We run a mobile rehabilitation service and build our own training aids. Our therapists need a passive exoskeleton for the right elbow, forearm and wrist, worn by patients during guided arm exercises.

1. Volume: five a year, from our small milling and turning workshop. It has no moulding tools, and one fitter does all the assembly.
2. No power supply. The wearer moves every joint, with at most 0.1 N m of added drag at each.
3. Movement: elbow from straight to 130° bent; forearm from thumb up to 80° palm up and 80° palm down; wrist 65° each way.
4. Wearers: 260 to 290 mm from elbow axis to wrist axis; girths up to 330 mm at the upper arm, 250 mm at the forearm and 180 mm at the wrist; hands up to 85 mm wide. The workshop may set the length for each wearer.
5. It must end no more than 155 mm above the elbow axis, to stay clear of the armpit.
6. It goes on and comes off without tools, and stays in one piece off the arm.
7. Movement must end mechanically, not on a strap. The ends take 8 N m at the elbow, and 3 N m each at the forearm's turn and the wrist.
8. The therapist needs a hold beside the wrist that stands out at least 65 mm. It must take 100 N sideways at its end.
9. Mass: 500 g complete.
10. With the elbow fully bent, leave at least 10 mm for a finger between parts that close on each other.
11. Use is indoors, with sweat and disinfectant wipes. Whatever touches skin must be replaceable with hand tools.

## Design

### What the arm asks of the frame

The frame lifts nothing. Its loads come from a wearer leaning on a stop and from the therapist's hand. The awkward movement is the forearm's turn: its axis runs inside the arm, where no hinge can go. The elbow and wrist have axes that I can reach from outside.

I put everything on the outer side of the arm. A second elbow hinge on the inner side would stiffen the frame, but it would rub against the trunk.

### Letting the palm turn without a bearing round the arm

A ring bearing round the forearm is the obvious answer. It must pass an 85 mm hand, so with a 10 mm section it is over 105 mm across, and a stiff hand has to be threaded through it. Leaving the wrist piece loose is lighter, but then the frame falls in two off the arm and nothing ends the turn.

I let the wearer's own bones be the bearing and join the forearm and wrist links with a telescopic strut. It starts on an outrigger beside the forearm and ends on the wrist plate's upper edge. As the palm turns, the strut changes length. The loop has seven single freedoms: the turn, the hub, two in the upper cross, the slide, the lower post and its fork pin. A closed loop takes away six, so one is left and nothing fights the arm.

The strut works from 116 to 179 mm between crosses, a stroke of 63 mm. Drawn out, 15 mm of shaft remains in the sleeve. A 3 mm pin in a slot keys the halves and ends the stroke both ways. At the palm-up stop the strut has a lever of about 33 mm, so 3 N m / 0.033 m = 90 N.

The sleeve is free-cutting steel, 11 mm outside and 9 mm inside. The shaft is hard-anodised 7075 aluminium, which saves weight and runs greased in the steel. Two 12 mm rings on the upper hub move from one side of the outrigger to the other, to suit the forearm's length.

With both rings behind, the strut passes low over the end of the forearm plate. On a 260 mm forearm at 80° palm down, the shaft's axis is 8 mm above the plate at the cuff's front corner screw on the outrigger's side, so its underside is at 8 - 4.5 = 3.5 mm. That screw's head reaches 6 mm and would end the turn early. In this ring setting an M5 x 16 set screw with threadlocker takes its place, flush with the sleeve's 1 mm flange, and the other three screws hold the saddle. The model doesn't have this set screw yet. The strut then clears the plate by about 2 mm.

### Plates that twist

The cuffs and the strut twist the plates. I use solid PA6, 9 mm thick. A 3 mm aluminium plate would be lighter and stiffer, but would need bosses for an 8 mm bush, the pockets and the screw sleeves. Nylon holds all of these in one flat piece with blunt, warm edges. At 7 mm the twisting stiffness falls to (7/9)³ = 47%, and the bush no longer fits. Springiness is the price of this choice.

Five a year justify no mould, so plates, saddles, bracket and outrigger are milled. The stock takes up its moisture first, so that it keeps its sizes. The two high saddles have wells in their plate side, to save weight.

### One pivot for elbow and wrist

Each outer plate carries a 12 x 14 x 8 polymer bush and turns on an 11.95 mm aluminium nose. Acetal washers 32 mm across, on both sides of the plate, take the tilting load. Ball bearings would add weight and need sealing against wipes. With 10 N on the bush, drag is about 10 x 0.2 x 0.006 = 0.012 N m.

Lugs outside the plates could stop the joint, but they close on fingers. Instead a 5 mm pin runs in an arc slot inside the outer plate, 12 mm from the axis. At 8 N m it carries 8 / 0.012 = 667 N, and bears on the nylon with 667 / (5 x 9) = 15 MPa. Four 3 mm dowels pass the torque to the inner plate: 167 N each on 3 x 5 mm is 11 MPa.

A bolt clamps the disc on the nose, metal on metal, so play comes from the part lengths and not from the fitter's feel: 0.4 mm in all.

### The therapist's hold is the wrist bolt

A separate handle would need its own boss on a narrow plate. I lengthen the wrist's pivot bolt into a rod with a 12 mm knob, 75 mm of it clear of the disc. At the foot of its 6.5 mm stem, 100 N x 72.5 mm / 27 mm³ = 269 MPa. That suits 7075-T6, which yields near 500 MPa. Steel would add over 20 g at the wrist.

### Carrying the strut past the bent elbow

A bracket crosses the forearm plate and turns down 50° beside the arm, and the outrigger stands on that flange. The bracket's screw heads reach 13 mm above the forearm plate, while the upper plate passes at 11.2 mm, so they must stay out of its sweep. I cut the bar's rear corner parallel to the fully bent upper plate, 12 mm from its edge. Dowels locate both joints and carry the shear.

### M5 screws that don't rest on plastic

Nylon creeps and tape squashes. Each M5 screw therefore draws the head of a brass insert against an aluminium sleeve. At 2.5 N m the preload is about 2.5 / (0.2 x 0.005) = 2500 N, and it stays in the metal. The two M3 screws at the hub do bear on nylon, so they get only 0.1 N m and threadlocker; the bronze hub bush takes the side load. The two pivot screws clamp nylon too, with 3 N m: about 1900 N, or 9 MPa under the head. What creep leaves of it must be tested.

### Holding the arm

Four 25 mm hook-and-loop straps pass between saddle and plate and hang on the insert heads. They are cut 460, 360, 310 and 330 mm long. On a 330 mm upper arm the path over the saddle adds about 37 mm, which leaves 460 - 367 = 93 mm of lap. The wrist saddle's hollow slopes 6°, so that the link toes out, clear of the wrist bone.

The elbow bolt, socket and set screws, inserts, polymer bushes, dowels and clips are bought. There are no cables or hoses.

### Assembly and service

Each outer plate gets its sleeves and bush, then the spacer with its pin and washer from below, and the second washer, disc and bolt from above. Saddles are built aside with inserts, pad and strap, then screwed under their plates. The inner plates go onto their spacers, each held by a wide flat screw under a foam pad. Last, the strut's hub goes through its bush, with the rings placed for the wearer, and is clipped. A worn strap or saddle pad comes off with the saddle screws.

### Check against the brief

- **Volume and workshop:** met; milling, turning and flat cutting, with no moulds.
- **Drag, 0.1 N m:** to be tested.
- **Elbow, straight to 130°:** met at the bent end, to be tested at the straight one. The plates run from 10° past straight to 135°; the forearm's axis leans 9.5° further, giving 0.5° past straight to 144.5°. With the stop 12 mm from the axis, an error of 0.1 mm uses up nearly all of that 0.5°, so the slot must run further at this end.
- **Wrist, 65° each way:** met, 77.5°.
- **Forearm, 80° each way:** met on a 278 mm forearm, at about 89° up and 93° down. Met by the sum above at 260 mm, with the set screw in the cuff. Met at 290 mm with both rings in front: the strut measures 175 mm at 80° palm up, within its 179, and passes ahead of the forearm plate at 80° palm down. A very thick forearm may touch the strut near 80° palm up: the strut must be tried beside a 250 mm forearm.
- **Wearers' sizes:** met by estimate, 255 to 292 mm long in three ring settings, with at least 50 mm of strap lap.
- **Height above the elbow:** met, 138 mm.
- **On and off without tools, one piece:** met; the straps open by hand, and hinges and strut join the links.
- **Elbow and wrist stops:** met at pin and dowels, with 15 and 11 MPa on moist nylon that yields near 40; the twist of the whole frame is to be tested.
- **Forearm stops:** palm up, about 17 MPa is estimated in the bracket's flange, but the frame may give 11 to 14° at 3 N m. It keeps the strut together and is no setting for therapy. So much give leaves the load to the wearer's own joints: this end stays open until a stiffer bracket is worked out. Palm down is missed: there is no purpose-made stop, and the wearer's own limit comes first on most arms. The forearm plate needs a stop for the strut's sleeve, past 80° in every ring setting; its place and strength have to be worked out. The model below still lacks this stop, and must not be released without it.
- **Therapist's hold:** length met, 75 mm; the rod takes 100 N. The wrist plate may twist about 7°, to be tested. The full 100 N must not be leaned against either end of the forearm's turn or of the elbow. At the knob, 147 mm from the turn's axis, it makes 15 N m and, palm up, about 17 x 5 = 85 MPa in the nylon flange and 90 x 5 = 450 N of strut pull, which a stronger bracket would only pass on to the wearer's wrist; at the elbow it makes up to 100 N x 0.29 m = 29 N m. The buyer must agree to a limit of 3 N m / 0.147 m = 20 N at these ends, and a wipe-proof label on the wrist plate, between pivot and saddle, must state it; that label is still to be drawn.
- **Mass, 500 g:** missed, at an estimated 566 g. The solid plates are the reason. The palm-down stop and the stiffer bracket come on top. To the buyer: is this acceptable? Lighter nylon plates would twist more.
- **Finger gap:** met, 12 mm at the bracket and 11.2 mm between the plates.
- **Sweat and wipes:** missed on the blackened steel, to be tested on the rest. Wipes strip the oil that keeps it from rusting, so these parts must be plated or stainless before release. Straps and saddle pads change with hand tools; the glued pivot and flange pads are peeled off and renewed.

design.py (build123d, millimetres) builds the pieces and their assembly, and ends with product, the parts list, where each made piece names the folder of its shop programs. Its other words: bodies: what moves as one, the first standing still; joins: how the copies of a body hold; joints: a tree, each at 0 in the pose drawn; holds_by: the pair that keeps a setting, or hand, or load; stops: copies that meet at the end of a range; loops: pins that close a linkage; order: each copy with the way it comes from, and how far; show: about six seconds of the product at work; stands: false if it is held, hung or bolted down; posed: set so for the photo, and falls to its stop; yearly: how many are made in a year; spec: the ratings, loads, sizes and flows of such a product; tools: tool points with their payload. Part 1 of 2:

FILE: design.py
"""Passive exoskeleton for the right elbow, forearm and wrist."""
import math

from build123d import *


# In every link X runs down the arm, Z points away from the skin, and z = 0 is the plate's outer face.

# Link plates: solid, as the cuffs twist them. The nylon stock takes up its moisture before it is milled, so that it keeps its sizes
PLATE_T, CORNER_R, EDGE, LEAD = 9, 3, 0.5, 0.3
UPPER_W, FORE_W, WRIST_W, HAND_W = 30, 34, 34, 36
HEAD_R = 18  # round end of the two bearing plates
UPPER_LEN, FORE_LEN, WRIST_LEN, HAND_LEN = 138, 148, 85, 64  # from the pivot
HEEL = 18  # forearm and hand plate, behind the pivot
M3_CLEAR, M3, M5, M8 = 3.4, 3, 5, 8
PIN_TIGHT = 0.02  # every pressed pin goes into a hole reamed so much under its size

# Every M5 screw draws the head of a brass insert against a flanged metal sleeve, with 2.5 N m.
# Its preload stays in the metal: it neither pulls the insert out nor rests on nylon or tape
INSERT_M5, INSERT_LEN, INSERT_HOLE = 6.4, 5.7, 8  # hole, length under the head, and depth if blind; the knurl of 7.1 melts into the wall
INSERT_HEAD_D, INSERT_HEAD_H = 7.9, 1  # it stands on the face, in the strap's hole or the sleeve's
LIMITER_HOLE, LIMITER_TIGHT, LIMITER_BORE = 8.2, 0.05, 5.3  # the sleeve is pressed into its plate
LIMITER_FLANGE_D, LIMITER_FLANGE_T = 10, 1

# Wells (x0, x1, width) in the two high saddles keep the weight off the arm
UPPER_WELLS, WRIST_WELLS = [(-133, -99, 6.5), (-116, -108, 24)], [(-76, -65, 26), (-52.5, -41, 26)]
WELL_R, WELL_FLOOR = 3.2, 3

# Saddle screws (x, y) on each link
UPPER_SCREWS = [(x, y) for x in (-122, -102) for y in (-9, 9)]
FORE_SCREWS = [(x, y) for x in (119, 139) for y in (-10, 10)]
WRIST_SCREWS = [(-58.5, y) for y in (-8, 8)]
HAND_SCREWS = [(48, y) for y in (-12, 12)]
SADDLE_SCREW_LEN = 16

# The wearer's forearm: its axis runs through the forearm and wrist cuffs, and leans to the front and inward
AXIS_BACK, ELBOW_DEPTH, AXIS_FRONT, AXIS_IN, ELBOW_TO_WRIST = 18, 33, 9.5, 8, 278
# The wrist saddle's hollow is sloped, so that the link toes out from that axis: the pivot stands clear of the wrist bone,
# and the hand pad lies further out than the wrist pad, as the hand's edge does
WRIST_TOE, WRIST_OUT, WRIST_BORE = 6, 65, 56  # degrees; from the axis to the plate's outer face at the pivot; across the wrist

STRAP_W, STRAP_T, STRAP_BEND = 25, 1.5, 2
STRAP_LAP = 0.05  # between hook and loop where the ends overlap
STRAP_PLAY, STRAP_NIP, STRAP_HOLE = 0.5, 0.2, 8.5  # the strap is nipped in a channel of its plate, and hangs on two inserts' heads
CHANNEL_W, CHANNEL_H = STRAP_W + 2 * STRAP_PLAY, STRAP_T - STRAP_NIP
PAD_T, PAD_INSET, SADDLE_R = 3, 1, 2
WRIST_FRONT = -37
WRIST_FLOOR = WRIST_OUT - PLATE_T - PAD_T - WRIST_BORE / 2 + WRIST_FRONT * math.tan(math.radians(WRIST_TOE))
# A cuff: its saddle from x0 to x1, width and height; its hollow's radius, the floor under it at x1, and its slope; its strap's place,
# cut length and straight outer tail; the rounds (y, z, radius) of the limb that the strap lies on, back to front.
# The straps lap 50 or more on an upper arm of 370 girth, a forearm of 275, a wrist of 200 and a hand 95 wide.
UPPER_CUFF = dict(x0=-UPPER_LEN, x1=-95, wide=UPPER_W, high=22, hollow=51, floor=20.5, slope=0, screws=UPPER_SCREWS,
                  strap=-120.5, cut=460, tail=40, limb=[(2, -60, 37), (23, -57, 33)])
FORE_CUFF = dict(x0=101, x1=FORE_LEN, wide=FORE_W, high=10.5, hollow=45, floor=8, slope=0, screws=FORE_SCREWS,
                 strap=120, cut=360, tail=25, limb=[(-7, -50, 32)])
WRIST_CUFF = dict(x0=-81, x1=WRIST_FRONT, wide=WRIST_W, high=23, hollow=45, floor=WRIST_FLOOR, slope=WRIST_TOE, screws=WRIST_SCREWS,
                  strap=-63, cut=310, tail=25, limb=[(0, -49, WRIST_BORE / 2)])
HAND_CUFF = dict(x0=26, x1=HAND_LEN, wide=HAND_W, high=8.5, hollow=40, floor=5, slope=0, screws=HAND_SCREWS,
                 strap=45, cut=330, tail=45, limb=[(-1, -68, 18)])

# Pivot, the same at elbow and wrist. The outer plate turns on the spacer's nose in a plain bush,
# between two acetal washers as wide as the disc, which take every tilting load
NOSE_D, SLEEVE_BEARING_BORE, SLEEVE_BEARING_D, SLEEVE_BEARING_LEN = 11.95, 12, 14, 8  # ISO 3547 polymer bush
SEAT_D, SHOULDER_D = SLEEVE_BEARING_D - 0.05, 12.6
DISC_D, DISC_T, BOSS_D, BOSS_H = 32, 3, 22, 4
# The elbow's bolt and the wrist's rod clamp the disc on the nose with 10 N m, metal on metal
BOLT_LEN, BOLT_HEAD_D, BOLT_HEAD_H, BOLT_KEY, BOLT_KEY_DEPTH = 16, 13, 5, 5, 3.8  # DIN 7984 low head, sunk in the disc
PIVOT_HOLE, THREAD_FROM = 8.1, 2.5
BOLT_THREAD_FROM = 3.75  # DIN 7984: the full thread begins three pitches under the head
FILLET_CHAMFER = 0.6  # of the disc's hole, for the fillet under the bolt's head
RELIEF_D, RELIEF_H = 8.2, 1  # the nose's thread begins below the run-out of the bolt's
SPACER_D, SPACER_H = 16, 10
RIM_T = 3  # the spacer's rim, under the thrust washer
BASE_D, BASE_T, BASE_PLAY = 30, 3, 0.1  # the spacer's base, let into the inner plate
THRUST_T, DISC_WASHER_T, THRUST_BORE, THRUST_PIN_HOLE = 1, 0.5, 12.2, 5.2
END_PLAY = 0.2  # on each side of the outer plate: of the 0.4, the scatter of plate, washers and nose takes 0.3 at most, the nylon's swell 0.07
GAP = SPACER_H + THRUST_T + END_PLAY
NOSE_H = THRUST_T + PLATE_T + DISC_WASHER_T + 2 * END_PLAY
BOLT_SEAT = 3  # the head's bearing face above the disc's underside
CAP_D, CAP_H, CAP_SUNK, CAP_SCREW_LEN, CAP_KEY_DEPTH = 18, 2.5, 0.3, 13, 2.5  # a wafer-head screw holds the inner plate, and lies under its skin side
CAP_POCKET_D, CAP_POCKET_H = CAP_D + 0.2, CAP_H + CAP_SUNK
PIVOT_PAD_D = 30  # foam over that screw and the dowels
# The stop: a pin, held by spacer and disc, runs in an arc slot through the outer plate
OVERSTRETCH, FULL_BEND, WRIST_SWING = 10, 135, 155  # the elbow's plates past straight and bent; the wrist from stop to stop
ELBOW_SWING = OVERSTRETCH + FULL_BEND
STOP_AT, STOP_D, STOP_SEAT, STOP_HOLE, STOP_SLOT = 12, 5, 2.2, 5.05, 5.4
STOP_ROOM, STOP_CHAMFER = 0.4, 0.2  # the pin is turned to length, and never holds the disc off the nose
STOP_LEN = NOSE_H + 2 * STOP_SEAT - STOP_ROOM
DOWEL_AT, DOWEL_D, DOWEL_LEN = 12, 3, 8
DOWEL_ANGLES = (50, 120, -120, -50)  # four carry the stop's torque; uneven, so that the spacer fits one way only
ELBOW_MIDDLE, WRIST_MIDDLE = OVERSTRETCH - ELBOW_SWING / 2, 0  # where the pin stands on the inner plate
ROD_D, ROD_LEN, KNOB_D, KNOB_LEN, KNOB_CONE, KNOB_R, ROD_ROOT = 6.5, 79, 12, 6, 7, 3, 2.5
ROD_SHANK, ROD_HEAD_H, ROD_KEY_DEPTH = BOLT_LEN, DISC_T + BOSS_H - BOLT_SEAT, 5  # its collar lies flush in the disc

# Bracket and outrigger. Dowels locate both joints and carry their shear; the screws only hold them down
BRACKET_X0, BRACKET_X1, BRACKET_T, KNEE_Y, KNEE_R = 33, 63, 10, -25, 6.5
FLANGE_LEN, FLANGE_T, FLANGE_ANGLE = 36, 9, 50
KNEE_BLEND = 6
BRACKET_MIDDLE = (BRACKET_X0 + BRACKET_X1) / 2
BRACKET_SCREWS = [(54, y) for y in (-8, 8)]
BRACKET_SCREW_LEN, SINK_D, SINK_H = 14, 10.5, 3  # the heads of bracket and foot screws lie in counterbores
FINGER = 12  # the bar's rear corner is cut back, so that this gap stays between it and the upper plate when the elbow is fully bent
BRACKET_DOWELS, BRACKET_DOWEL_D, BRACKET_DOWEL_LEN = [(38, -12), (59, 0)], 4, 12
DOWEL_ROOM = 0.2  # at each end of a dowel that is shut in
RIGGER_LEN, RIGGER_W, RIGGER_T, RIGGER_DROP = 75, 34, 10, 8
RIGGER_X = BRACKET_X1 + RIGGER_T
FOOT_LEN, FOOT_T, FOOT_ROOT = 35, 10, 2
# The foot's screws come from outside and end inside the flange, whose skin side is padded
FOOT_SCREWS = [(BRACKET_MIDDLE, -s) for s in (16, 29)]  # along the arm, and down from the knee
FOOT_DOWELS = [(58, -s) for s in (13, 32)]
FLANGE_PAD_W, FLANGE_PAD_LEN = BRACKET_X1 - BRACKET_X0 - 2 * PAD_INSET, 25
HUB_Y, HUB_Z, MOUNT_PITCH, MOUNT_RISE, MOUNT_BORE_D, MOUNT_BORE_H = -RIGGER_W / 2, 56, 18, 6, 6, 3.2
MOUNT_SCREWS = [(side * MOUNT_PITCH / 2, MOUNT_RISE) for side in (-1, 1)]
# The heads of the two M3 screws bear on the nylon: they are snugged with 0.1 N m, and locked. The bush takes the strut's side load into the outrigger
MOUNT_T, MOUNT_R, MOUNT_EAR_R, MOUNT_SCREW_LEN = 6, 6.5, 3.5, 12
BUSH_D, BUSH_TIGHT, BUSH_BORE, BUSH_COLLAR_D, BUSH_COLLAR, BUSH_HOLE = 8, 0.03, 6, 10, 1, 8.1
BUSH_PROUD = 0.5  # so that the bush alone sets the hub's end play
BUSH_LEN = RIGGER_T + MOUNT_T + BUSH_PROUD

# Strut
FORK_D, FORK_LEN, HUB_LEN = 12, 15, 11
FORK_SLOT, FORK_ARM, FORK_THROAT, FORK_ROOT = 8.1, 5.2, 8, 2
SWIVEL = 65  # of the upper cross, off straight in any direction, until the forks' arms meet
BLOCK_W, BLOCK_H, CROSS_PIN_D, CROSS_HOLE, LONG_PIN, SHORT_PIN = 8, 5, 2.5, 2.55, 12, 5  # the pins are tight in the block and run in the forks
HUB_PLAY, STUB_D, STUB_CHAMFER = 0.1, 5.94, 0.5
# Two rings on the upper hub's stub fit the strut to the wearer. With one on each side of the outrigger, as drawn, it takes
# a forearm of 267 to 280; with both behind it, 255 to 268
RING_LEN, RING_BORE = 12, 6.1
CLIP_GROOVE_D, CLIP_GROOVE_W, CLIP_T, CLIP_D, STUB_END = 4, 0.75, 0.7, 9, 2  # DIN 6799 clip
REAR_RING_AT = HUB_LEN + RING_LEN + BUSH_COLLAR + BUSH_LEN + 2 * HUB_PLAY
CLIP_AT = REAR_RING_AT + RING_LEN + HUB_PLAY
# The lower hub is a post that turns in the wrist plate's upper edge, and the shaft's fork swings on its head.
# There, on the side that trails as the palm turns up, it keeps the strut off the forearm
LOW_CROSS_AT = (-79, 24, -PLATE_T / 2)
LEDGE_X, LEDGE_Y = -74.5, 8  # the plate's corner is stepped down for the post's collar and the fork
POST_HOLE, POST_D, POST_END_PLAY = 5, 4.92, 0.4
POST_HEAD_D, POST_HEAD_H, POST_COLLAR = 7.95, 6, 1.5
POST_HIGH, POST_CLIP_AT = LOW_CROSS_AT[1] - LEDGE_Y, LOW_CROSS_AT[1] + WRIST_W / 2 + POST_END_PLAY
YOKE_THROAT, YOKE_HOLE, YOKE_SWING = 11, 2.6, 50  # the shaft's fork, which swings so far down until it meets the post
SLEEVE_D, SLEEVE_LEN, SLEEVE_BLEND, COLLAR_D, COLLAR_LEN = 11, 88, 2, 14, 22
SLEEVE_BORE, SLEEVE_DEPTH, VENT_D = 9, 78.5, 2  # greased, and vented into the fork
SHAFT_D, SHAFT_LEN, YOKE_LEN, NECK_D, NECK_END, TAPER_END = 8.92, 106, 15, 6, 18, 29  # hard anodised, to run in the steel sleeve
KEEPER_AT, KEEPER_D, KEEPER_LEN, SLOT_W = 78, 3, 14, 3.3
# Cross to cross. Drawn out, 15 of the shaft stay in the sleeve, and the palm lies flat up, where the wearer's own turn ends;
# the shaft is then still clear of the forearm that the straps are drawn on
STRUT_MIN, STRUT_MAX = 116, 179

ELBOW_HEIGHT, HEADING, DROOP, ROLL = 178.5, -85, 26, 43
ELBOW_BEND, TWIST, WRIST_RAISE = 36, 52, 22

FORE = Pos(0, 0, ELBOW_HEIGHT) * Rot(0, 0, HEADING) * Rot(0, DROOP, 0) * Rot(ROLL, 0, 0)
UPPER = FORE * Rot(0, 0, -ELBOW_BEND) * Pos(0, 0, GAP + PLATE_T)
KNEE = Pos(0, KNEE_Y, BRACKET_T) * Rot(FLANGE_ANGLE, 0, 0)  # the flange's outer face, in the forearm plate
RIGGER = FORE * KNEE * Pos(RIGGER_X, -RIGGER_DROP, 0)
BONES = FORE * Pos(0, -AXIS_BACK, -ELBOW_DEPTH) * Rot(0, 0, AXIS_FRONT) * Rot(0, AXIS_IN, 0)
BUSH = RIGGER * Pos(0, HUB_Y, HUB_Z) * Rot(0, 90, 0)
UPPER_CROSS = (BUSH * Pos(0, 0, BUSH_COLLAR + HUB_PLAY + RING_LEN + HUB_LEN)).position
BENT_EDGE = Rot(0, 0, 180 - FULL_BEND) * Pos(0, -UPPER_W / 2 - FINGER)  # X runs along the bracket's cut corner, in the forearm plate


def wrist_link(twist):
    return BONES * Rot(twist, 0, 0) * Pos(ELBOW_TO_WRIST, 0, 0) * Rot(0, -WRIST_TOE, 0) * Pos(0, 0, WRIST_OUT)


def strut_length(twist):
    return ((wrist_link(twist) * Pos(LOW_CROSS_AT)).position - UPPER_CROSS).length


def twist_stop():
    """How far the palm turns up until the strut is drawn out to its pin."""
    near, far = 0, 150
    for _ in range(20):
        middle = (near + far) / 2
        near, far = (middle, far) if strut_length(TWIST + middle) < STRUT_MAX else (near, middle)
    return round(near, 1)


def at(place, x=0, y=0, z=0):
    return (place * Pos(x, y, z)).position


def way(place, x=0, y=0, z=0):
    return (at(place, x, y, z) - place.position).normalized()


WRIST = wrist_link(TWIST)
HAND = WRIST * Rot(0, 0, WRIST_RAISE) * Pos(0, 0, -GAP - PLATE_T)
LOWER_CROSS = at(WRIST, *LOW_CROSS_AT)
STRUT_LEN, STRUT_WAY = (LOWER_CROSS - UPPER_CROSS).length, (LOWER_CROSS - UPPER_CROSS).normalized()
LOWER_PIN = way(WRIST, y=1)
INNER_PIN = LOWER_PIN.cross(STRUT_WAY).normalized()  # the forks of sleeve and shaft lie in line
UPPER_PIN = way(FORE, x=1).cross(INNER_PIN).normalized()
UPPER_HUB = Plane(UPPER_CROSS, UPPER_PIN, way(FORE, x=1)).location
LOWER_HUB = Plane(LOWER_CROSS, INNER_PIN, LOWER_PIN).location
SLEEVE = Plane(UPPER_CROSS, INNER_PIN, -STRUT_WAY).location
SHAFT = Plane(LOWER_CROSS, INNER_PIN, STRUT_WAY).location
BLOCK = Plane(UPPER_CROSS, UPPER_PIN, UPPER_PIN.cross(INNER_PIN)).location

UP, DOWN = (Align.CENTER, Align.CENTER, Align.MIN), (Align.CENTER, Align.CENTER, Align.MAX)


def polar(radius, angle):
    return radius * math.cos(math.radians(angle)), radius * math.sin(math.radians(angle))


def dowel_points(middle=0):
    return [polar(DOWEL_AT, middle + angle) for angle in DOWEL_ANGLES]


def drill_point(d):
    return d / 2 / math.tan(math.radians(59))


def turned(points):
    """Half section (radius, z) of a turned piece."""
    with BuildSketch(Plane.XZ) as half:
        with BuildLine():
            Polyline(*points, close=True)
        make_face()
    return half.sketch


def drilled(d, depth):
    """A drilled hole from z = 0 down, with its point."""
    with BuildPart() as hole:
        revolve(turned([(0, 0), (d / 2, 0), (d / 2, -depth), (0, -depth - drill_point(d))]), Axis.Z)
    return hole.part


def entered(d, depth):
    """The same with a lead-in at its mouth."""
    with BuildPart() as hole:
        revolve(turned([(0, 0), (d / 2 + LEAD, 0), (d / 2, -LEAD), (d / 2, -depth), (0, -depth - drill_point(d))]), Axis.Z)
    return hole.part


def rims(part):
    """The outer edges of the top and the bottom face."""
    faces = part.faces().filter_by(Plane.XY).sort_by(Axis.Z)
    return faces[0].outer_wire().edges() + faces[-1].outer_wire().edges()


# Plates

def bearing_plate_outline(length, width):
    with BuildSketch() as outline:
        with Locations((-length / 2, 0)):
            Rectangle(length, width)
        fillet(outline.vertices().group_by(Axis.X)[0], CORNER_R)
        Circle(HEAD_R)
        fillet([v for v in outline.vertices() if -HEAD_R < v.X < -1], HEAD_R)
    return outline.sketch


def bar_outline(x0, x1, width, radius):
    with BuildSketch() as outline:
        with Locations(((x0 + x1) / 2, 0)):
            RectangleRounded(x1 - x0, width, radius)
    return outline.sketch


def strap_channel(cuff):
    with BuildPart() as room:
        with Locations((cuff["strap"], 0, -PLATE_T)):
            Box(CHANNEL_W, cuff["wide"], CHANNEL_H, align=UP)
    return room.part


def stop_slot(swing):
    """Round the free end of the outer plate."""
    half = swing / 2 - math.degrees((STOP_SLOT - STOP_D) / 2 / STOP_AT)
    with BuildSketch() as outline:
        with BuildLine():
            path = CenterArc((0, 0), STOP_AT, -half, 2 * half)
        SlotArc(path, STOP_SLOT)
    return outline.sketch


def mouth(part, end, d):
    """The round edge of that diameter on the top (-1) or bottom (0) of a plate."""
    return [e for e in part.edges().filter_by(GeomType.CIRCLE).group_by(Axis.Z)[end] if abs(e.radius - d / 2) < 0.01]


def bearing_plate(length, cuff, swing):
    with BuildPart() as plate:
        extrude(bearing_plate_outline(length, cuff["wide"]), -PLATE_T)
        chamfer(rims(plate), EDGE)
        add(strap_channel(cuff), mode=Mode.SUBTRACT)
        CounterBoreHole(SHOULDER_D / 2, SEAT_D / 2, SLEEVE_BEARING_LEN)
        chamfer(mouth(plate, -1, SEAT_D), LEAD)
        extrude(stop_slot(swing), PLATE_T, dir=(0, 0, -1), mode=Mode.SUBTRACT)
        with Locations(*cuff["screws"]):
            add(entered(LIMITER_HOLE, PLATE_T), mode=Mode.SUBTRACT)
    return plate.part


def pivot_plate_outline(cuff):
    return bar_outline(-HEEL, cuff["x1"], cuff["wide"], CORNER_R)


def pivot_plate(cuff, middle):
    with BuildPart() as plate:
        extrude(pivot_plate_outline(cuff), -PLATE_T)
        chamfer(rims(plate), EDGE)
        add(strap_channel(cuff), mode=Mode.SUBTRACT)
        CounterBoreHole(PIVOT_HOLE / 2, BASE_D / 2 + BASE_PLAY, BASE_T)
        chamfer(mouth(plate, -1, BASE_D + 2 * BASE_PLAY), LEAD)
        with Locations((0, 0, -PLATE_T)):
            Cylinder(CAP_POCKET_D / 2, CAP_POCKET_H, align=UP, mode=Mode.SUBTRACT)
        chamfer(mouth(plate, 0, CAP_POCKET_D), LEAD)
        with Locations(*[(x, y, -BASE_T) for x, y in dowel_points(middle)]):
            add(entered(DOWEL_D, PLATE_T), mode=Mode.SUBTRACT)
        with Locations(*cuff["screws"]):
            add(entered(LIMITER_HOLE, PLATE_T), mode=Mode.SUBTRACT)
    return plate.part


def dowel_depth(length):
    """Of the blind hole that takes one half of a dowel."""
    return length / 2 + DOWEL_ROOM


def make_upper_plate():
    return bearing_plate(UPPER_LEN, UPPER_CUFF, ELBOW_SWING)


def make_wrist_plate():
    with BuildPart() as plate:
        add(bearing_plate(WRIST_LEN, WRIST_CUFF, WRIST_SWING))
        with Locations((LEDGE_X, LEDGE_Y)):
            Box(WRIST_LEN, WRIST_W, PLATE_T, align=(Align.MAX, Align.MIN, Align.MAX), mode=Mode.SUBTRACT)
        with Locations(Pos(LOW_CROSS_AT[0], LEDGE_Y, LOW_CROSS_AT[2]) * Rot(-90, 0, 0)):
            add(entered(POST_HOLE, WRIST_W), mode=Mode.SUBTRACT)  # the lower hub turns in it
    return plate.part


def make_forearm_plate():
    with BuildPart() as plate:
        add(pivot_plate(FORE_CUFF, ELBOW_MIDDLE))
        with Locations(*BRACKET_SCREWS):
            add(entered(INSERT_M5, PLATE_T), mode=Mode.SUBTRACT)
        with Locations(*BRACKET_DOWELS):
            add(entered(BRACKET_DOWEL_D, dowel_depth(BRACKET_DOWEL_LEN)), mode=Mode.SUBTRACT)
    return plate.part


def make_hand_plate():
    return pivot_plate(HAND_CUFF, WRIST_MIDDLE)


# Cuffs: z = 0 is the plate's inner face

def hollow_axis(cuff):
    """X runs along the hollow's axis, from the saddle's front end."""
    return Pos(cuff["x1"], 0, -cuff["floor"]) * Rot(0, cuff["slope"], 0) * Pos(0, 0, -cuff["hollow"])


def floor_at(cuff, x):
    return cuff["floor"] + (x - cuff["x1"]) * math.tan(math.radians(cuff["slope"]))


def insert_depth(cuff):
    """Blind in a high saddle, through a low one."""
    return INSERT_HOLE if cuff["high"] > 2 * INSERT_LEN else cuff["high"]


def well_depth(cuff, well):
    return round(floor_at(cuff, well[0]) - WELL_FLOOR)


def saddle_outline(cuff):
    return bar_outline(cuff["x0"], cuff["x1"], cuff["wide"], SADDLE_R)


def saddle(cuff, wells=()):
    with BuildPart() as block:
        extrude(saddle_outline(cuff), -cuff["high"])
        chamfer(block.edges().group_by(Axis.Z)[-1], EDGE)  # the strap is pulled over it
        with Locations(hollow_axis(cuff)):
            Cylinder(cuff["hollow"], 3 * (cuff["x1"] - cuff["x0"]), rotation=(0, 90, 0), mode=Mode.SUBTRACT)
        with Locations(*cuff["screws"]):
            add(entered(INSERT_M5, insert_depth(cuff)), mode=Mode.SUBTRACT)
        for well in wells:
            extrude(bar_outline(*well, WELL_R), -well_depth(cuff, well), mode=Mode.SUBTRACT)
    return block.part


def make_upper_saddle():
    return saddle(UPPER_CUFF, UPPER_WELLS)


def make_forearm_saddle():
    return saddle(FORE_CUFF)


def make_wrist_saddle():
    return saddle(WRIST_CUFF, WRIST_WELLS)


def make_hand_saddle():
    return saddle(HAND_CUFF)


def pad_angle(cuff):
    """Half the hollow's arc at the saddle's front end."""
    return math.degrees(math.acos(1 - (cuff["high"] - cuff["floor"]) / cuff["hollow"]))


def pad_length(cuff):
    return cuff["x1"] - cuff["x0"] - 2 * PAD_INSET


def pad(cuff):
    half, axis = pad_angle(cuff), hollow_axis(cuff)
    with BuildPart() as foam:
        with BuildSketch(Plane(at(axis, -PAD_INSET), way(axis, y=1), way(axis, x=1))):
            with BuildLine():
                back = CenterArc((0, 0), cuff["hollow"], 90 - half, 2 * half)
                face = CenterArc((0, 0), cuff["hollow"] - PAD_T, 90 - half, 2 * half)
                Line(back @ 0, face @ 0)
                Line(back @ 1, face @ 1)
            make_face()
        extrude(amount=pad_length(cuff), dir=way(axis, x=-1))
    return foam.part


def make_upper_pad():
    return pad(UPPER_CUFF)


def make_forearm_pad():
    return pad(FORE_CUFF)


def make_wrist_pad():
    return pad(WRIST_CUFF)


def make_hand_pad():
    return pad(HAND_CUFF)


def strap_straights(arcs):
    return [math.sqrt(math.dist(one[0], other[0]) ** 2 - (one[1] - other[1]) ** 2) for one, other in zip(arcs, arcs[1:])]


def strap_arcs(cuff):
    """The strap's inner face as worn: (centre, radius, from, to) of each arc, with straights between them.
    It begins on the limb, passes under the plate, and goes round again on its own back to the tail."""
    under = cuff["limb"][1:] + cuff["limb"][:1]
    corners = [(side * cuff["wide"] / 2, -STRAP_BEND, STRAP_BEND) for side in (-1, 1)]
    rounds = [*under, *corners, *[(y, z, r + STRAP_T + STRAP_LAP) for y, z, r in under]]
    leaves = [math.degrees(math.atan2(z1 - z0, y1 - y0) + math.acos((r0 - r1) / math.hypot(y1 - y0, z1 - z0))) for (y0, z0, r0), (y1, z1, r1) in zip(rounds, rounds[1:])]
    leaves.append(leaves[len(under) - 1])
    arcs = [((y, z), r, end + (start - end) % 360, end) for (y, z, r), start, end in zip(rounds, [leaves[0], *leaves], leaves)]
    left = cuff["cut"] - cuff["tail"] - sum(strap_straights(arcs)) - sum(math.radians(start - end) * (r + STRAP_T / 2) for _, r, start, end in arcs)
    centre, r, _, end = arcs[0]
    return [(centre, r, end + math.degrees(left / (r + STRAP_T / 2)), end), *arcs[1:]]


def strap_holes(cuff):
    return [(x, y) for x, y in cuff["screws"] if abs(x - cuff["strap"]) < STRAP_W / 2]


def strap(cuff):
    with BuildPart() as tape:
        with BuildSketch(Plane.YZ.offset(cuff["strap"])):
            with BuildLine():
                sides = [[CenterArc(centre, r + t, a, b - a) for centre, r, a, b in strap_arcs(cuff)] for t in (0, STRAP_T)]
                for arcs in sides:
                    for one, other in zip(arcs, arcs[1:]):
                        Line(one @ 1, other @ 0)
                tails = [Line(arcs[-1] @ 1, arcs[-1] @ 1 + (arcs[-1] % 1) * cuff["tail"]) for arcs in sides]
                Line(sides[0][0] @ 0, sides[1][0] @ 0)
                Line(tails[0] @ 1, tails[1] @ 1)
            make_face()
        extrude(amount=STRAP_W / 2, both=True)
        with Locations(*strap_holes(cuff)):
            Cylinder(STRAP_HOLE / 2, STRAP_T, align=UP, mode=Mode.SUBTRACT)
    return tape.part


def make_upper_strap():
    return strap(UPPER_CUFF)


def make_forearm_strap():
    return strap(FORE_CUFF)


def make_wrist_strap():
    return strap(WRIST_CUFF)


def make_hand_strap():
    return strap(HAND_CUFF)


def limiter_length(through):
    """Under the flange, down to the insert's head."""
    return through - INSERT_HEAD_H


def limiter(through):
    """The sleeve of an M5 screw; z = 0 is the underside of its flange."""
    bore, shank, flange, long = LIMITER_BORE / 2, (LIMITER_HOLE + LIMITER_TIGHT) / 2, LIMITER_FLANGE_D / 2, limiter_length(through)
    with BuildPart() as sleeve:
        revolve(turned([(bore, -long), (shank - LEAD, -long), (shank, 1 - long), (shank, 0), (flange, 0), (flange, LIMITER_FLANGE_T), (bore, LIMITER_FLANGE_T)]), Axis.Z)
    return sleeve.part


def make_screw_sleeve():
    return limiter(PLATE_T)


def make_short_sleeve():
    # in the bracket's bar and the outrigger's foot, which are equally thick
    return limiter(BRACKET_T - SINK_H)


# Pivot

def make_disc():
    top = DISC_T + BOSS_H
    with BuildPart() as disc:
        revolve(turned([(0, 0), (DISC_D / 2, 0), (DISC_D / 2, DISC_T - EDGE), (DISC_D / 2 - EDGE, DISC_T),
                        (BOSS_D / 2, DISC_T), (BOSS_D / 2, top - 2 * EDGE), (BOSS_D / 2 - 2 * EDGE, top), (0, top)]), Axis.Z)
        with Locations((0, 0, top)):
            CounterBoreHole(PIVOT_HOLE / 2, (BOLT_HEAD_D + EDGE) / 2, top - BOLT_SEAT)
        with Locations((0, 0, BOLT_SEAT)):
            Cone(PIVOT_HOLE / 2, PIVOT_HOLE / 2 + FILLET_CHAMFER, FILLET_CHAMFER, align=DOWN, mode=Mode.SUBTRACT)
        with Locations((STOP_AT, 0)):
            Cylinder(STOP_HOLE / 2, STOP_SEAT, align=UP, mode=Mode.SUBTRACT)
    return disc.part


def make_spacer():
    """z = 0 is the inner plate's outer face."""
    base, shank, rim, nose, under, top = BASE_D / 2, SPACER_D / 2, DISC_D / 2, NOSE_D / 2, SPACER_H - RIM_T, SPACER_H + NOSE_H
    with BuildPart() as spacer:
        revolve(turned([(0, -BASE_T), (base - LEAD, -BASE_T), (base, LEAD - BASE_T), (base, 0), (shank, 0), (shank, under), (rim, under), (rim, SPACER_H),
                        (nose, SPACER_H), (nose, top - LEAD), (nose - LEAD, top), (0, top)]), Axis.Z)
        Hole(M8 / 2)  # tapped through
        with Locations((0, 0, top)):
            add(drilled(RELIEF_D, RELIEF_H), mode=Mode.SUBTRACT)
        with Locations((STOP_AT, 0, SPACER_H)):
            Cylinder(STOP_HOLE / 2, STOP_SEAT, align=DOWN, mode=Mode.SUBTRACT)
        with Locations(*[Pos(x, y, -BASE_T) * Rot(180, 0, 0) for x, y in dowel_points()]):
            add(entered(DOWEL_D - PIN_TIGHT, BASE_T), mode=Mode.SUBTRACT)
    return spacer.part


def make_stop_pin():
    with BuildPart() as pin:
        Cylinder(STOP_D / 2, STOP_LEN, align=UP)
        chamfer(pin.edges().filter_by(GeomType.CIRCLE), STOP_CHAMFER)
    return pin.part


def slide_washer_outline():
    with BuildSketch() as outline:
        Circle(DISC_D / 2)
        Circle(THRUST_BORE / 2, mode=Mode.SUBTRACT)
        with Locations((STOP_AT, 0)):
            Circle(THRUST_PIN_HOLE / 2, mode=Mode.SUBTRACT)
    return outline.sketch


def slide_washer(thick):
    # one on each side of the outer plate, carried round by the stop pin
    with BuildPart() as washer:
        extrude(slide_washer_outline(), thick)
    return washer.part


def make_thrust_washer():
    return slide_washer(THRUST_T)


def make_disc_washer():
    return slide_washer(DISC_WASHER_T)


def make_pivot_pad():
    with BuildPart() as foam:
        Cylinder(PIVOT_PAD_D / 2, PAD_T, align=DOWN)
    return foam.part


def pivot_shank(length, head_d, head_h):
    """M8 thread and head."""
    return [(0, -length), (M8 / 2 - 1, -length), (M8 / 2, 1 - length), (M8 / 2, 0), (head_d / 2, 0), (head_d / 2, head_h - EDGE), (head_d / 2 - EDGE, head_h)]


def key_socket(depth):
    with BuildPart() as socket:
        with BuildSketch():
            RegularPolygon(BOLT_KEY / 2, 6, major_radius=False)
        extrude(amount=-depth)
        add(drilled(BOLT_KEY, depth))
    return socket.part


def make_pivot_screw():
    # draws the inner plate onto the spacer's base with 3 N m, which the nylon bears for good
    with BuildPart() as screw:
        revolve(turned([*pivot_shank(CAP_SCREW_LEN, CAP_D, CAP_H), (0, CAP_H)]), Axis.Z)
        with Locations((0, 0, CAP_H)):
            add(key_socket(CAP_KEY_DEPTH), mode=Mode.SUBTRACT)
    return screw.part


def make_wrist_rod():
    # high-strength aluminium, anodised gold: a hand would bend brass, and steel would weigh on the wrist
    with BuildPart() as rod:
        with BuildSketch(Plane.XZ) as half:
            with BuildLine():
                Polyline(*pivot_shank(ROD_SHANK, BOLT_HEAD_D, ROD_HEAD_H), (ROD_D / 2, ROD_HEAD_H), (ROD_D / 2, ROD_LEN - KNOB_LEN - KNOB_CONE), (KNOB_D / 2, ROD_LEN - KNOB_LEN), (KNOB_D / 2, ROD_LEN), (0, ROD_LEN), close=True)
            make_face()
            fillet(half.vertices().group_by(Axis.Y)[-1].sort_by(Axis.X)[-1], KNOB_R)
            fillet([v for v in half.vertices() if abs(v.Y - ROD_HEAD_H) + abs(v.X - ROD_D / 2) < 0.01], ROD_ROOT)
        revolve(axis=Axis.Z)
        with Locations((0, 0, ROD_LEN)):
            add(key_socket(ROD_KEY_DEPTH), mode=Mode.SUBTRACT)
    return rod.part


# Bracket and outrigger

def bracket_section():
    """Seen along the arm: the bar on the plate and its flange."""
    along, inward = Vector(polar(1, 180 + FLANGE_ANGLE)), Vector(polar(1, FLANGE_ANGLE - 90))
    knee = Vector(KNEE_Y, BRACKET_T)
    toe, under = knee + along * FLANGE_LEN, knee + inward * FLANGE_T
    inner = under - along * (under.Y / along.Y)
    with BuildSketch() as section:
        with BuildLine():
            Polyline((FORE_W / 2, 0), (FORE_W / 2, BRACKET_T), knee, toe, toe + inward * FLANGE_T, inner, close=True)
        make_face()
        fillet([v for v in section.vertices() if (Vector(v) - inner).length < 0.01], KNEE_R)
        fillet([v for v in section.vertices() if (Vector(v) - knee).length < 0.01], KNEE_BLEND)
        fillet([v for v in section.vertices() if v.X > 0 or v.Y < -FLANGE_T], 2 * EDGE)
    return section.sketch


def open_sink():
    """The counterbore beside the cut corner runs out through it."""
    with BuildSketch() as outline:
        with Locations(Pos(BRACKET_SCREWS[1]) * Rot(BENT_EDGE.orientation) * Pos(0, SINK_D / 2)):
            SlotCenterToCenter(SINK_D, SINK_D, rotation=90)
    return outline.sketch


def make_bracket():
    with BuildPart() as bracket:
        with BuildSketch(Plane.YZ.offset(BRACKET_X0)):
            add(bracket_section())
        extrude(amount=BRACKET_X1 - BRACKET_X0, dir=(1, 0, 0))
        with Locations(BENT_EDGE):
            Box(2 * BRACKET_X1, FORE_W, BRACKET_T, align=Align.MIN, mode=Mode.SUBTRACT)
        with Locations(*[(x, y, BRACKET_T) for x, y in BRACKET_SCREWS]):
            CounterBoreHole(LIMITER_HOLE / 2, SINK_D / 2, SINK_H, BRACKET_T)
        with BuildSketch(Plane.XY.offset(BRACKET_T)):
            add(open_sink())
        extrude(amount=-SINK_H, mode=Mode.SUBTRACT)
        with Locations(*[Pos(p) * Rot(180, 0, 0) for p in BRACKET_DOWELS]):
            add(entered(BRACKET_DOWEL_D, dowel_depth(BRACKET_DOWEL_LEN)), mode=Mode.SUBTRACT)
        with Locations(*[KNEE * Pos(p) for p in FOOT_SCREWS]):
            add(entered(INSERT_M5, FLANGE_T), mode=Mode.SUBTRACT)
        with Locations(*[KNEE * Pos(p) for p in FOOT_DOWELS]):
            add(entered(DOWEL_D, dowel_depth(DOWEL_LEN)), mode=Mode.SUBTRACT)
    return bracket.part


def flange_pad_outline():
    with BuildSketch() as outline:
        RectangleRounded(FLANGE_PAD_W, FLANGE_PAD_LEN, CORNER_R)
    return outline.sketch


def make_flange_pad():
    with BuildPart() as foam:
        extrude(flange_pad_outline(), -PAD_T)
    return foam.part


def blade_outline():
    """The outrigger's front face, in y and z."""
    with BuildSketch() as outline:
        Rectangle(RIGGER_W, RIGGER_LEN, align=(Align.MAX, Align.MIN))
        fillet([v for v in outline.vertices() if v.X < 0 or v.Y > 0], CORNER_R)
    return outline.sketch


def foot_points(points, z):
    """Points of the bracket's flange, in the outrigger."""
    return [(x - RIGGER_X, y + RIGGER_DROP, z) for x, y in points]


def make_outrigger():
    with BuildPart() as rigger:
        with BuildSketch(Plane.YZ):
            add(blade_outline())
        extrude(amount=FOOT_LEN, dir=(-1, 0, 0))
        with Locations((-RIGGER_T, 0, FOOT_T)):
            Box(FOOT_LEN, RIGGER_W, RIGGER_LEN, align=(Align.MAX, Align.MAX, Align.MIN), mode=Mode.SUBTRACT)
        fillet([e for e in rigger.edges().filter_by(Axis.Y) if abs(e.center().X + RIGGER_T) + abs(e.center().Z - FOOT_T) < 0.01], FOOT_ROOT)
        chamfer(rigger.faces().sort_by(Axis.X)[-1].edges(), EDGE)
        with Locations(Plane.YZ):
            with Locations((HUB_Y, HUB_Z)):
                add(entered(BUSH_HOLE, RIGGER_T), mode=Mode.SUBTRACT)
                with Locations(*[(up, along) for along, up in MOUNT_SCREWS]):
                    CounterBoreHole(M3_CLEAR / 2, MOUNT_BORE_D / 2, MOUNT_BORE_H, RIGGER_T)
        with Locations(*foot_points(FOOT_SCREWS, FOOT_T)):
            CounterBoreHole(LIMITER_HOLE / 2, SINK_D / 2, SINK_H, FOOT_T)
        with Locations(*[Pos(p) * Rot(180, 0, 0) for p in foot_points(FOOT_DOWELS, 0)]):
            add(entered(DOWEL_D, dowel_depth(DOWEL_LEN)), mode=Mode.SUBTRACT)
    return rigger.part


def mount_outline():
    left, right = MOUNT_SCREWS
    lean = math.degrees(math.acos((MOUNT_R - MOUNT_EAR_R) / math.hypot(*right)) - math.atan2(MOUNT_RISE, MOUNT_PITCH / 2))
    with BuildSketch() as outline:
        with BuildLine():
            arcs = [CenterArc(right, MOUNT_EAR_R, -lean, 90 + lean), CenterArc(left, MOUNT_EAR_R, 90, 90 + lean), CenterArc((0, 0), MOUNT_R, 180 + lean, 180 - 2 * lean)]
            for one, other in zip(arcs, arcs[1:] + arcs[:1]):
                Line(one @ 1, other @ 0)
        make_face()
    return outline.sketch


def make_strut_mount():
    # behind the outrigger's tip
    with BuildPart() as mount:
        extrude(mount_outline(), -MOUNT_T)
        add(entered(BUSH_D, MOUNT_T), mode=Mode.SUBTRACT)
        with Locations(*MOUNT_SCREWS):
            Hole(M3 / 2)
    return mount.part


def make_hub_bush():
    seat = (BUSH_D + BUSH_TIGHT) / 2
    with BuildPart() as bush:
        revolve(turned([(0, -BUSH_LEN), (seat - 0.3, -BUSH_LEN), (seat, 1 - BUSH_LEN), (seat, 0), (BUSH_COLLAR_D / 2, 0), (BUSH_COLLAR_D / 2, BUSH_COLLAR), (0, BUSH_COLLAR)]), Axis.Z)
        with Locations((0, 0, BUSH_COLLAR)):
            add(entered(BUSH_BORE, BUSH_COLLAR + BUSH_LEN), mode=Mode.SUBTRACT)
    return bush.part


# Strut: each piece has its cross at the origin, its pin along X and its shank toward -Z

FORK_TIP = FORK_ARM / 2


def fork_room(throat=FORK_THROAT, hole=CROSS_HOLE):
    """What is milled off a round end to leave two arms with their pin holes."""
    with BuildPart() as room:
        with BuildSketch(Plane.YZ) as sides:
            with Locations((0, -throat)):
                Rectangle(2 * FORK_D, 2 * throat, align=(Align.CENTER, Align.MIN))
                SlotCenterToCenter(2 * throat, FORK_ARM, rotation=90, mode=Mode.SUBTRACT)
            fillet([v for v in sides.vertices().group_by(Axis.Y)[0] if abs(v.X) < FORK_D / 2], FORK_ROOT)
            Circle(hole / 2)
        extrude(amount=FORK_D, both=True)
        with BuildSketch(Plane.XZ):
            RectangleRounded(FORK_SLOT, 2 * throat, FORK_ROOT)
        extrude(amount=FORK_D, both=True)
    return room.part


def clipped_end(d, clip_at):
    """Half section of a stub's end, with the groove for its clip."""
    far, end = -clip_at - CLIP_GROOVE_W, -clip_at - CLIP_GROOVE_W - STUB_END
    return [(d / 2, -clip_at), (CLIP_GROOVE_D / 2, -clip_at), (CLIP_GROOVE_D / 2, far), (d / 2, far), (d / 2, end + STUB_CHAMFER), (d / 2 - STUB_CHAMFER, end), (0, end)]


def make_upper_hub():
    with BuildPart() as hub:
        revolve(turned([(0, FORK_TIP), (FORK_D / 2, FORK_TIP), (FORK_D / 2, LEAD - HUB_LEN), (FORK_D / 2 - LEAD, -HUB_LEN), (STUB_D / 2, -HUB_LEN), *clipped_end(STUB_D, CLIP_AT)]), Axis.Z)
        add(fork_room(), mode=Mode.SUBTRACT)
    return hub.part


def make_hub_ring():
    with BuildPart() as ring:
        Cylinder(FORK_D / 2, RING_LEN, align=DOWN)
        add(entered(RING_BORE, RING_LEN), mode=Mode.SUBTRACT)
    return ring.part


def make_lower_hub():
    head, stem, top = POST_HEAD_D / 2, POST_D / 2, POST_HEAD_H / 2
    with BuildPart() as hub:
        revolve(turned([(0, top), (head - EDGE, top), (head, top - EDGE), (head, -top), (stem, -top), (stem, POST_COLLAR - POST_HIGH), (head, POST_COLLAR - POST_HIGH),
                        (head, -POST_HIGH), (stem, -POST_HIGH), *clipped_end(POST_D, POST_CLIP_AT)]), Axis.Z)
        with Locations(Rot(0, 90, 0)):
            Hole((CROSS_PIN_D - PIN_TIGHT) / 2)
    return hub.part


def make_strut_sleeve():
    collar = COLLAR_LEN - SLEEVE_LEN
    with BuildPart() as sleeve:
        revolve(turned([(0, FORK_TIP), (FORK_D / 2, FORK_TIP), (FORK_D / 2, -FORK_LEN), (SLEEVE_D / 2, -FORK_LEN - SLEEVE_BLEND), (SLEEVE_D / 2, collar), (COLLAR_D / 2 - EDGE, collar),
                        (COLLAR_D / 2, collar - EDGE), (COLLAR_D / 2, EDGE - SLEEVE_LEN), (COLLAR_D / 2 - EDGE, -SLEEVE_LEN), (0, -SLEEVE_LEN)]), Axis.Z)
        with Locations(Pos(0, 0, -SLEEVE_LEN) * Rot(180, 0, 0)):
            Hole(SLEEVE_BORE / 2, SLEEVE_DEPTH)
            Cone(SLEEVE_BORE / 2, SLEEVE_BORE / 2 + LEAD, LEAD, align=DOWN, mode=Mode.SUBTRACT)
            Hole(VENT_D / 2)
        with Locations((0, 0, -KEEPER_AT)):
            Cylinder((KEEPER_D - PIN_TIGHT) / 2, 2 * COLLAR_D, rotation=(0, 90, 0), mode=Mode.SUBTRACT)
        add(fork_room(), mode=Mode.SUBTRACT)
    return sleeve.part


SLOT_FROM, SLOT_TO = STRUT_MIN - KEEPER_AT + (SLOT_W - KEEPER_D) / 2, STRUT_MAX - KEEPER_AT - (SLOT_W - KEEPER_D) / 2


def make_strut_shaft():
    with BuildPart() as shaft:
        revolve(turned([(0, FORK_TIP), (FORK_D / 2, FORK_TIP), (FORK_D / 2, EDGE - YOKE_LEN), (FORK_D / 2 - EDGE, -YOKE_LEN), (NECK_D / 2, -YOKE_LEN), (NECK_D / 2, -NECK_END),
                        (SHAFT_D / 2, -TAPER_END), (SHAFT_D / 2, LEAD - SHAFT_LEN), (SHAFT_D / 2 - LEAD, -SHAFT_LEN), (0, -SHAFT_LEN)]), Axis.Z)
        with BuildSketch(Plane.YZ):
            with Locations((0, -(SLOT_FROM + SLOT_TO) / 2)):
                SlotCenterToCenter(SLOT_TO - SLOT_FROM, SLOT_W, rotation=90)  # keys the halves and ends the stroke
        extrude(amount=SHAFT_D, both=True, mode=Mode.SUBTRACT)
        add(fork_room(YOKE_THROAT, YOKE_HOLE), mode=Mode.SUBTRACT)
    return shaft.part


def make_cross_block():
    with BuildPart() as block:
        Box(BLOCK_W, BLOCK_W, BLOCK_H)
        with Locations(Rot(0, 90, 0), Rot(90, 0, 0)):
            Hole((CROSS_PIN_D - PIN_TIGHT) / 2)
    return block.part


# Standard parts

def socket_screw(d, length, head_d, key):
    """ISO 4762"""
    with BuildPart() as screw:
        revolve(turned([(0, -length), (0.38 * d, -length), (d / 2, 0.12 * d - length), (d / 2, 0), (head_d / 2, 0), (head_d / 2, 0.9 * d), (head_d / 2 - 0.08 * d, d), (0, d)]), Axis.Z)
        with BuildSketch(Plane.XY.offset(d)):
            RegularPolygon(key / 2, 6, major_radius=False)
        extrude(amount=-0.55 * d, mode=Mode.SUBTRACT)
    return screw.part


def make_saddle_screw():
    return socket_screw(M5, SADDLE_SCREW_LEN, 8.5, 4)


def make_bracket_screw():
    return socket_screw(M5, BRACKET_SCREW_LEN, 8.5, 4)


def make_mount_screw():
    return socket_screw(M3, MOUNT_SCREW_LEN, 5.5, 2.5)


def make_elbow_bolt():
    """DIN 7984 M8"""
    with BuildPart() as bolt:
        revolve(turned([*pivot_shank(BOLT_LEN, BOLT_HEAD_D, BOLT_HEAD_H), (0, BOLT_HEAD_H)]), Axis.Z)
        with BuildSketch(Plane.XY.offset(BOLT_HEAD_H)):
            RegularPolygon(BOLT_KEY / 2, 6, major_radius=False)
        extrude(amount=-BOLT_KEY_DEPTH, mode=Mode.SUBTRACT)
    return bolt.part


def make_insert():
    with BuildPart() as insert:
        Cylinder(INSERT_HEAD_D / 2, INSERT_HEAD_H, align=UP)
        Cylinder(INSERT_M5 / 2, INSERT_LEN, align=DOWN)
        Hole(M5 / 2)
    return insert.part


def make_pivot_bush():
    with BuildPart() as bush:
        Cylinder(SLEEVE_BEARING_D / 2, SLEEVE_BEARING_LEN, align=DOWN)
        Hole(SLEEVE_BEARING_BORE / 2)
    return bush.part


def dowel(d, length):
    """ISO 2338"""
    with BuildPart() as pin:
        Cylinder(d / 2, length, align=UP)
        chamfer(pin.edges().filter_by(GeomType.CIRCLE), d / 10)
    return pin.part


def make_clip():
    with BuildPart() as clip:
        with BuildSketch():
            Circle(CLIP_D / 2)
            Circle(CLIP_GROOVE_D / 2, mode=Mode.SUBTRACT)
            Rectangle(CLIP_D, 0.84 * CLIP_GROOVE_D, align=(Align.MIN, Align.CENTER), mode=Mode.SUBTRACT)
        extrude(amount=CLIP_T)
    return clip.part

# Places of the repeated pieces
FLIP = Rot(180, 0, 0)
LINKS = [(UPPER, UPPER_CUFF), (FORE, FORE_CUFF), (WRIST, WRIST_CUFF), (HAND, HAND_CUFF)]
UPPER_IN, FORE_IN, WRIST_IN, HAND_IN = [link * Pos(0, 0, -PLATE_T) for link, _ in LINKS]
OUTER = [UPPER, WRIST]
INNER = [FORE * Rot(0, 0, ELBOW_MIDDLE), HAND * Rot(0, 0, WRIST_MIDDLE)]
DISCS = [link * Pos(0, 0, SPACER_H + NOSE_H) for link in INNER]
SADDLE_SEATS = [link * Pos(p) for link, cuff in LINKS for p in cuff["screws"]]
BRACKET_SEATS = [FORE * Pos(x, y, BRACKET_T - SINK_H) for x, y in BRACKET_SCREWS]
FOOT_SEATS = [RIGGER * Pos(p) for p in foot_points(FOOT_SCREWS, FOOT_T - SINK_H)]
ON_FLANGE = Pos(0, 0, LIMITER_FLANGE_T)
IN_GROOVE = (CLIP_GROOVE_W + CLIP_T) / 2
CLIPS = [UPPER_HUB * Pos(0, 0, -CLIP_AT - IN_GROOVE), WRIST * Pos(LOW_CROSS_AT) * Rot(-90, 0, 0) * Pos(0, 0, -POST_CLIP_AT - IN_GROOVE)]

if __name__ == "__main__":
    disc, disc_washer, spacer, thrust, stop_pin = make_disc(), make_disc_washer(), make_spacer(), make_thrust_washer(), make_stop_pin()
    pivot_bush, pivot_screw, pivot_pad = make_pivot_bush(), make_pivot_screw(), make_pivot_pad()
    saddle_screw, bracket_screw, mount_screw = make_saddle_screw(), make_bracket_screw(), make_mount_screw()
    insert, screw_sleeve, short_sleeve, hub_ring, clip = make_insert(), make_screw_sleeve(), make_short_sleeve(), make_hub_ring(), make_clip()
    small_dowel, bracket_dowel = dowel(DOWEL_D, DOWEL_LEN), dowel(BRACKET_DOWEL_D, BRACKET_DOWEL_LEN)
    long_pin, short_pin = dowel(CROSS_PIN_D, LONG_PIN), dowel(CROSS_PIN_D, SHORT_PIN)
    assembly = Compound(children=[
        UPPER * make_upper_plate(),  # Upper plate-1
        UPPER_IN * make_upper_saddle(),  # Upper saddle-1
        UPPER_IN * make_upper_strap(),  # Upper strap-1
        UPPER_IN * make_upper_pad(),  # Upper pad-1
        FORE * make_forearm_plate(),  # Forearm plate-1
        FORE_IN * make_forearm_saddle(),  # Forearm saddle-1
        FORE_IN * make_forearm_strap(),  # Forearm strap-1
        FORE_IN * make_forearm_pad(),  # Forearm pad-1
        WRIST * make_wrist_plate(),  # Wrist plate-1
        WRIST_IN * make_wrist_saddle(),  # Wrist saddle-1
        WRIST_IN * make_wrist_strap(),  # Wrist strap-1
        WRIST_IN * make_wrist_pad(),  # Wrist pad-1
        HAND * make_hand_plate(),  # Hand plate-1
        HAND_IN * make_hand_saddle(),  # Hand saddle-1
        HAND_IN * make_hand_strap(),  # Hand strap-1
        HAND_IN * make_hand_pad(),  # Hand pad-1
        *[seat * screw_sleeve for seat in SADDLE_SEATS],  # Screw sleeve
        *[seat * ON_FLANGE * saddle_screw for seat in SADDLE_SEATS],  # Saddle screw
        *[seat * Pos(0, 0, -PLATE_T) * insert for seat in SADDLE_SEATS],  # Insert
        *[link * pivot_bush for link in OUTER],  # Pivot bush
        *[place * disc for place in DISCS],  # Disc
        *[place * Pos(0, 0, -DISC_WASHER_T) * disc_washer for place in DISCS],  # Disc washer
        *[link * spacer for link in INNER],  # Spacer
        *[link * Pos(0, 0, SPACER_H) * thrust for link in INNER],  # Thrust washer
        *[link * Pos(STOP_AT, 0, SPACER_H - STOP_SEAT) * stop_pin for link in INNER],  # Stop pin
        *[link * Pos(x, y, -DOWEL_LEN) * small_dowel for link in INNER for x, y in dowel_points()],  # Spacer dowel
        DISCS[0] * Pos(0, 0, BOLT_SEAT) * make_elbow_bolt(),  # Elbow bolt-1
        DISCS[1] * Pos(0, 0, BOLT_SEAT) * make_wrist_rod(),  # Wrist rod-1
        *[link * Pos(0, 0, CAP_POCKET_H - PLATE_T) * FLIP * pivot_screw for link in INNER],  # Pivot screw
        *[link * Pos(0, 0, -PLATE_T) * pivot_pad for link in INNER],  # Pivot pad
        FORE * make_bracket(),  # Bracket-1
        FORE * KNEE * Pos(BRACKET_MIDDLE, FLANGE_PAD_LEN / 2 + PAD_INSET - FLANGE_LEN, -FLANGE_T) * make_flange_pad(),  # Flange pad-1
        *[FORE * Pos(p) * insert for p in BRACKET_SCREWS],  # Insert
        *[FORE * KNEE * Pos(p) * insert for p in FOOT_SCREWS],  # Insert
        *[seat * short_sleeve for seat in BRACKET_SEATS + FOOT_SEATS],  # Short sleeve
        *[FORE * Pos(x, y, -BRACKET_DOWEL_LEN / 2) * bracket_dowel for x, y in BRACKET_DOWELS],  # Bracket dowel
        *[seat * ON_FLANGE * bracket_screw for seat in BRACKET_SEATS],  # Bracket screw
        RIGGER * make_outrigger(),  # Outrigger-1
        *[RIGGER * Pos(p) * small_dowel for p in foot_points(FOOT_DOWELS, -DOWEL_LEN / 2)],  # Foot dowel
        *[seat * ON_FLANGE * bracket_screw for seat in FOOT_SEATS],  # Foot screw
        BUSH * Pos(0, 0, -RIGGER_T) * make_strut_mount(),  # Strut mount-1
        *[BUSH * Pos(x, y, -MOUNT_BORE_H) * mount_screw for x, y in MOUNT_SCREWS],  # Mount screw
        BUSH * make_hub_bush(),  # Hub bush-1
        UPPER_HUB * make_upper_hub(),  # Upper hub-1
        *[UPPER_HUB * Pos(0, 0, -z) * hub_ring for z in (HUB_LEN, REAR_RING_AT)],  # Hub ring
        SLEEVE * make_strut_sleeve(),  # Strut sleeve-1
        SLEEVE * Pos(-KEEPER_LEN / 2, 0, -KEEPER_AT) * Rot(0, 90, 0) * dowel(KEEPER_D, KEEPER_LEN),  # Retaining pin-1
        SHAFT * make_strut_shaft(),  # Strut shaft-1
        LOWER_HUB * make_lower_hub(),  # Lower hub-1
        *[place * clip for place in CLIPS],  # Hub clip
        BLOCK * make_cross_block(),  # Cross block-1
        *[place * Pos(-LONG_PIN / 2, 0, 0) * Rot(0, 90, 0) * long_pin for place in (BLOCK, LOWER_HUB)],  # Long pin
        *[BLOCK * Rot(-90 * side, 0, 0) * Pos(0, 0, CROSS_PIN_D / 2) * short_pin for side in (1, -1)],  # Short pin
    ])


def copies(name, *numbers):
    return [f"{name}-{n}" for n in numbers]


def made(name, material, finish, **more):
    return {name: {"folder": name.lower().replace(" ", "_"), "material": material, "finish": finish, **more}}


def thread(male, d, pitch, start, end):
    return {"male": male, "d": d, "pitch": pitch, "from": start, "to": end}


def pivot_thread(length, start=THREAD_FROM):
    return [thread(True, M8, 1.25, (0, 0, -start), (0, 0, -length))]


def put(names, place, x=0, y=0, z=0, travel=40):
    return {"put": names, "from": way(place, x, y, z), "travel": travel}


def cuff_copies(name, numbers):
    return [f"{name} {piece}-1" for piece in ("plate", "saddle", "strap", "pad")] + [copy for piece in ("Saddle screw", "Screw sleeve", "Insert") for copy in copies(piece, *numbers)]


def dowel_copies(n):
    return copies("Spacer dowel", *range(1 + (n - 1) * len(DOWEL_ANGLES), 1 + n * len(DOWEL_ANGLES)))


def pivot_inner(n):
    return [f"{piece}-{n}" for piece in ("Disc", "Disc washer", "Spacer", "Thrust washer", "Stop pin", "Pivot screw", "Pivot pad")] + dowel_copies(n)


def plate_steps(name, link):
    return [{"put": [f"{name} plate-1"]}, put(copies("Screw sleeve", *CUFFS[name]), link, z=1)]


def cuff_steps(name, link):
    """Saddle and strap are built aside and screwed under their plate."""
    return [{"group": f"{name} cuff", "steps": [{"put": [f"{name} saddle-1"]}, put(copies("Insert", *CUFFS[name]), link, z=1), put([f"{name} pad-1"], link, z=-1),
                                                {"put": [f"{name} strap-1"], "in_place": "wound"}]},
            put([f"@{name} cuff"], link, z=-1), put(copies("Saddle screw", *CUFFS[name]), link, z=1)]


def bearing_steps(n, link, bolt):
    return [put([f"Pivot bush-{n}"], link, z=1),
            {"group": f"spacer {n}", "steps": [{"put": [f"Spacer-{n}"]}, put(dowel_copies(n), link, z=-1), put([f"Stop pin-{n}"], link, z=1), put([f"Thrust washer-{n}"], link, z=1)]},
            put([f"@spacer {n}"], link, z=-1, travel=20), put([f"Disc washer-{n}"], link, z=1), put([f"Disc-{n}"], link, z=1), put([bolt], link, z=1)]


def cap_steps(n, link):
    return [put([f"Pivot screw-{n}"], link, z=-1, travel=20), put([f"Pivot pad-{n}"], link, z=-1, travel=15)]


def swivel(name, on, moves, centre, pin, one, other, swing=SWIVEL):
    """A pin of a cross; it stands straight where the two ways are square to each other."""
    straight = math.degrees(math.asin(one.dot(other)))
    return {"name": name, "type": "hinge", "on": on, "moves": moves, "at": centre, "axis": pin, "range": [straight - swing, straight + swing]}


NYLON, TAPE, DARK, BRIGHT = "#dfe3cf plastic", "#f0f0f2 fabric", "blackened steel", "aluminium"
STRUT_STEEL = "free-cutting steel 11SMnPb30"
CUFFS = {"Upper": (1, 2, 3, 4), "Forearm": (5, 6, 7, 8), "Wrist": (9, 10), "Hand": (11, 12)}
# Palm down, the sleeve would meet the forearm cuff's corner screw only past the wearer's own 85 degrees; palm up, the strut is drawn out
PRONATE, SUPINATE = -54.7, twist_stop()
TURN_TORQUE = 3  # N m, on that stop
STRUT_PULL = 1000 * TURN_TORQUE * math.radians(1) / (strut_length(TWIST + SUPINATE) - strut_length(TWIST + SUPINATE - 1))
ELBOW_RANGE = [-OVERSTRETCH - ELBOW_BEND, FULL_BEND - ELBOW_BEND]
WRIST_RANGE = [-WRIST_SWING / 2 - WRIST_RAISE, WRIST_SWING / 2 - WRIST_RAISE]
SLIDE_RANGE = [STRUT_MIN - STRUT_LEN, STRUT_MAX - STRUT_LEN]

product = {
    "name": "Passive elbow, forearm and wrist exoskeleton",
    "yearly": 5,
    "pieces": {
        **{k: v for name in CUFFS for piece in (made(f"{name} plate", "PA6", NYLON), made(f"{name} saddle", "PA6", NYLON),
                                                made(f"{name} strap", "fabric", TAPE), made(f"{name} pad", "foam", "white foam")) for k, v in piece.items()},
        **made("Bracket", "PA6", NYLON),
        **made("Outrigger", "PA6", NYLON),
        **made("Flange pad", "foam", "white foam"),
        **made("Screw sleeve", "aluminium 6061-T6", "black anodised aluminium"),
        **made("Short sleeve", "aluminium 6061-T6", "black anodised aluminium"),
        **made("Disc", "aluminium 6061-T6", BRIGHT),
        **made("Spacer", "aluminium 7075-T6", BRIGHT, threads=[thread(False, M8, 1.25, (0, 0, -BASE_T), (0, 0, SPACER_H + NOSE_H - RELIEF_H))]),
        **made("Stop pin", "aluminium 7075-T6", BRIGHT),
        **made("Thrust washer", "acetal (POM)", "white plastic"),
        **made("Disc washer", "acetal (POM)", "white plastic"),
        **made("Pivot screw", "aluminium 7075-T6", BRIGHT, threads=pivot_thread(CAP_SCREW_LEN)),
        **made("Pivot pad", "foam", "white foam"),
        **made("Wrist rod", "aluminium 7075-T6", "#dba226 anodised aluminium", threads=pivot_thread(ROD_SHANK)),
        **made("Strut mount", "aluminium 6061-T6", BRIGHT),
        **made("Hub bush", "phosphor bronze", "bronze"),
        **made("Upper hub", STRUT_STEEL, DARK),
        **made("Hub ring", "acetal (POM)", "#3c3a3a plastic"),
        **made("Lower hub", STRUT_STEEL, DARK),
        **made("Strut sleeve", STRUT_STEEL, DARK),
        **made("Strut shaft", "aluminium 7075-T6", "#46433a anodised aluminium"),
        **made("Cross block", STRUT_STEEL, DARK),
        "Saddle screw": {"bought": f"ISO4762 M5x{SADDLE_SCREW_LEN}", "finish": DARK},
        "Bracket screw": {"bought": f"ISO4762 M5x{BRACKET_SCREW_LEN}", "finish": DARK},
        "Mount screw": {"bought": f"ISO4762 M3x{MOUNT_SCREW_LEN}", "finish": DARK},
        "Foot screw": {"bought": f"ISO4762 M5x{BRACKET_SCREW_LEN}", "finish": DARK},
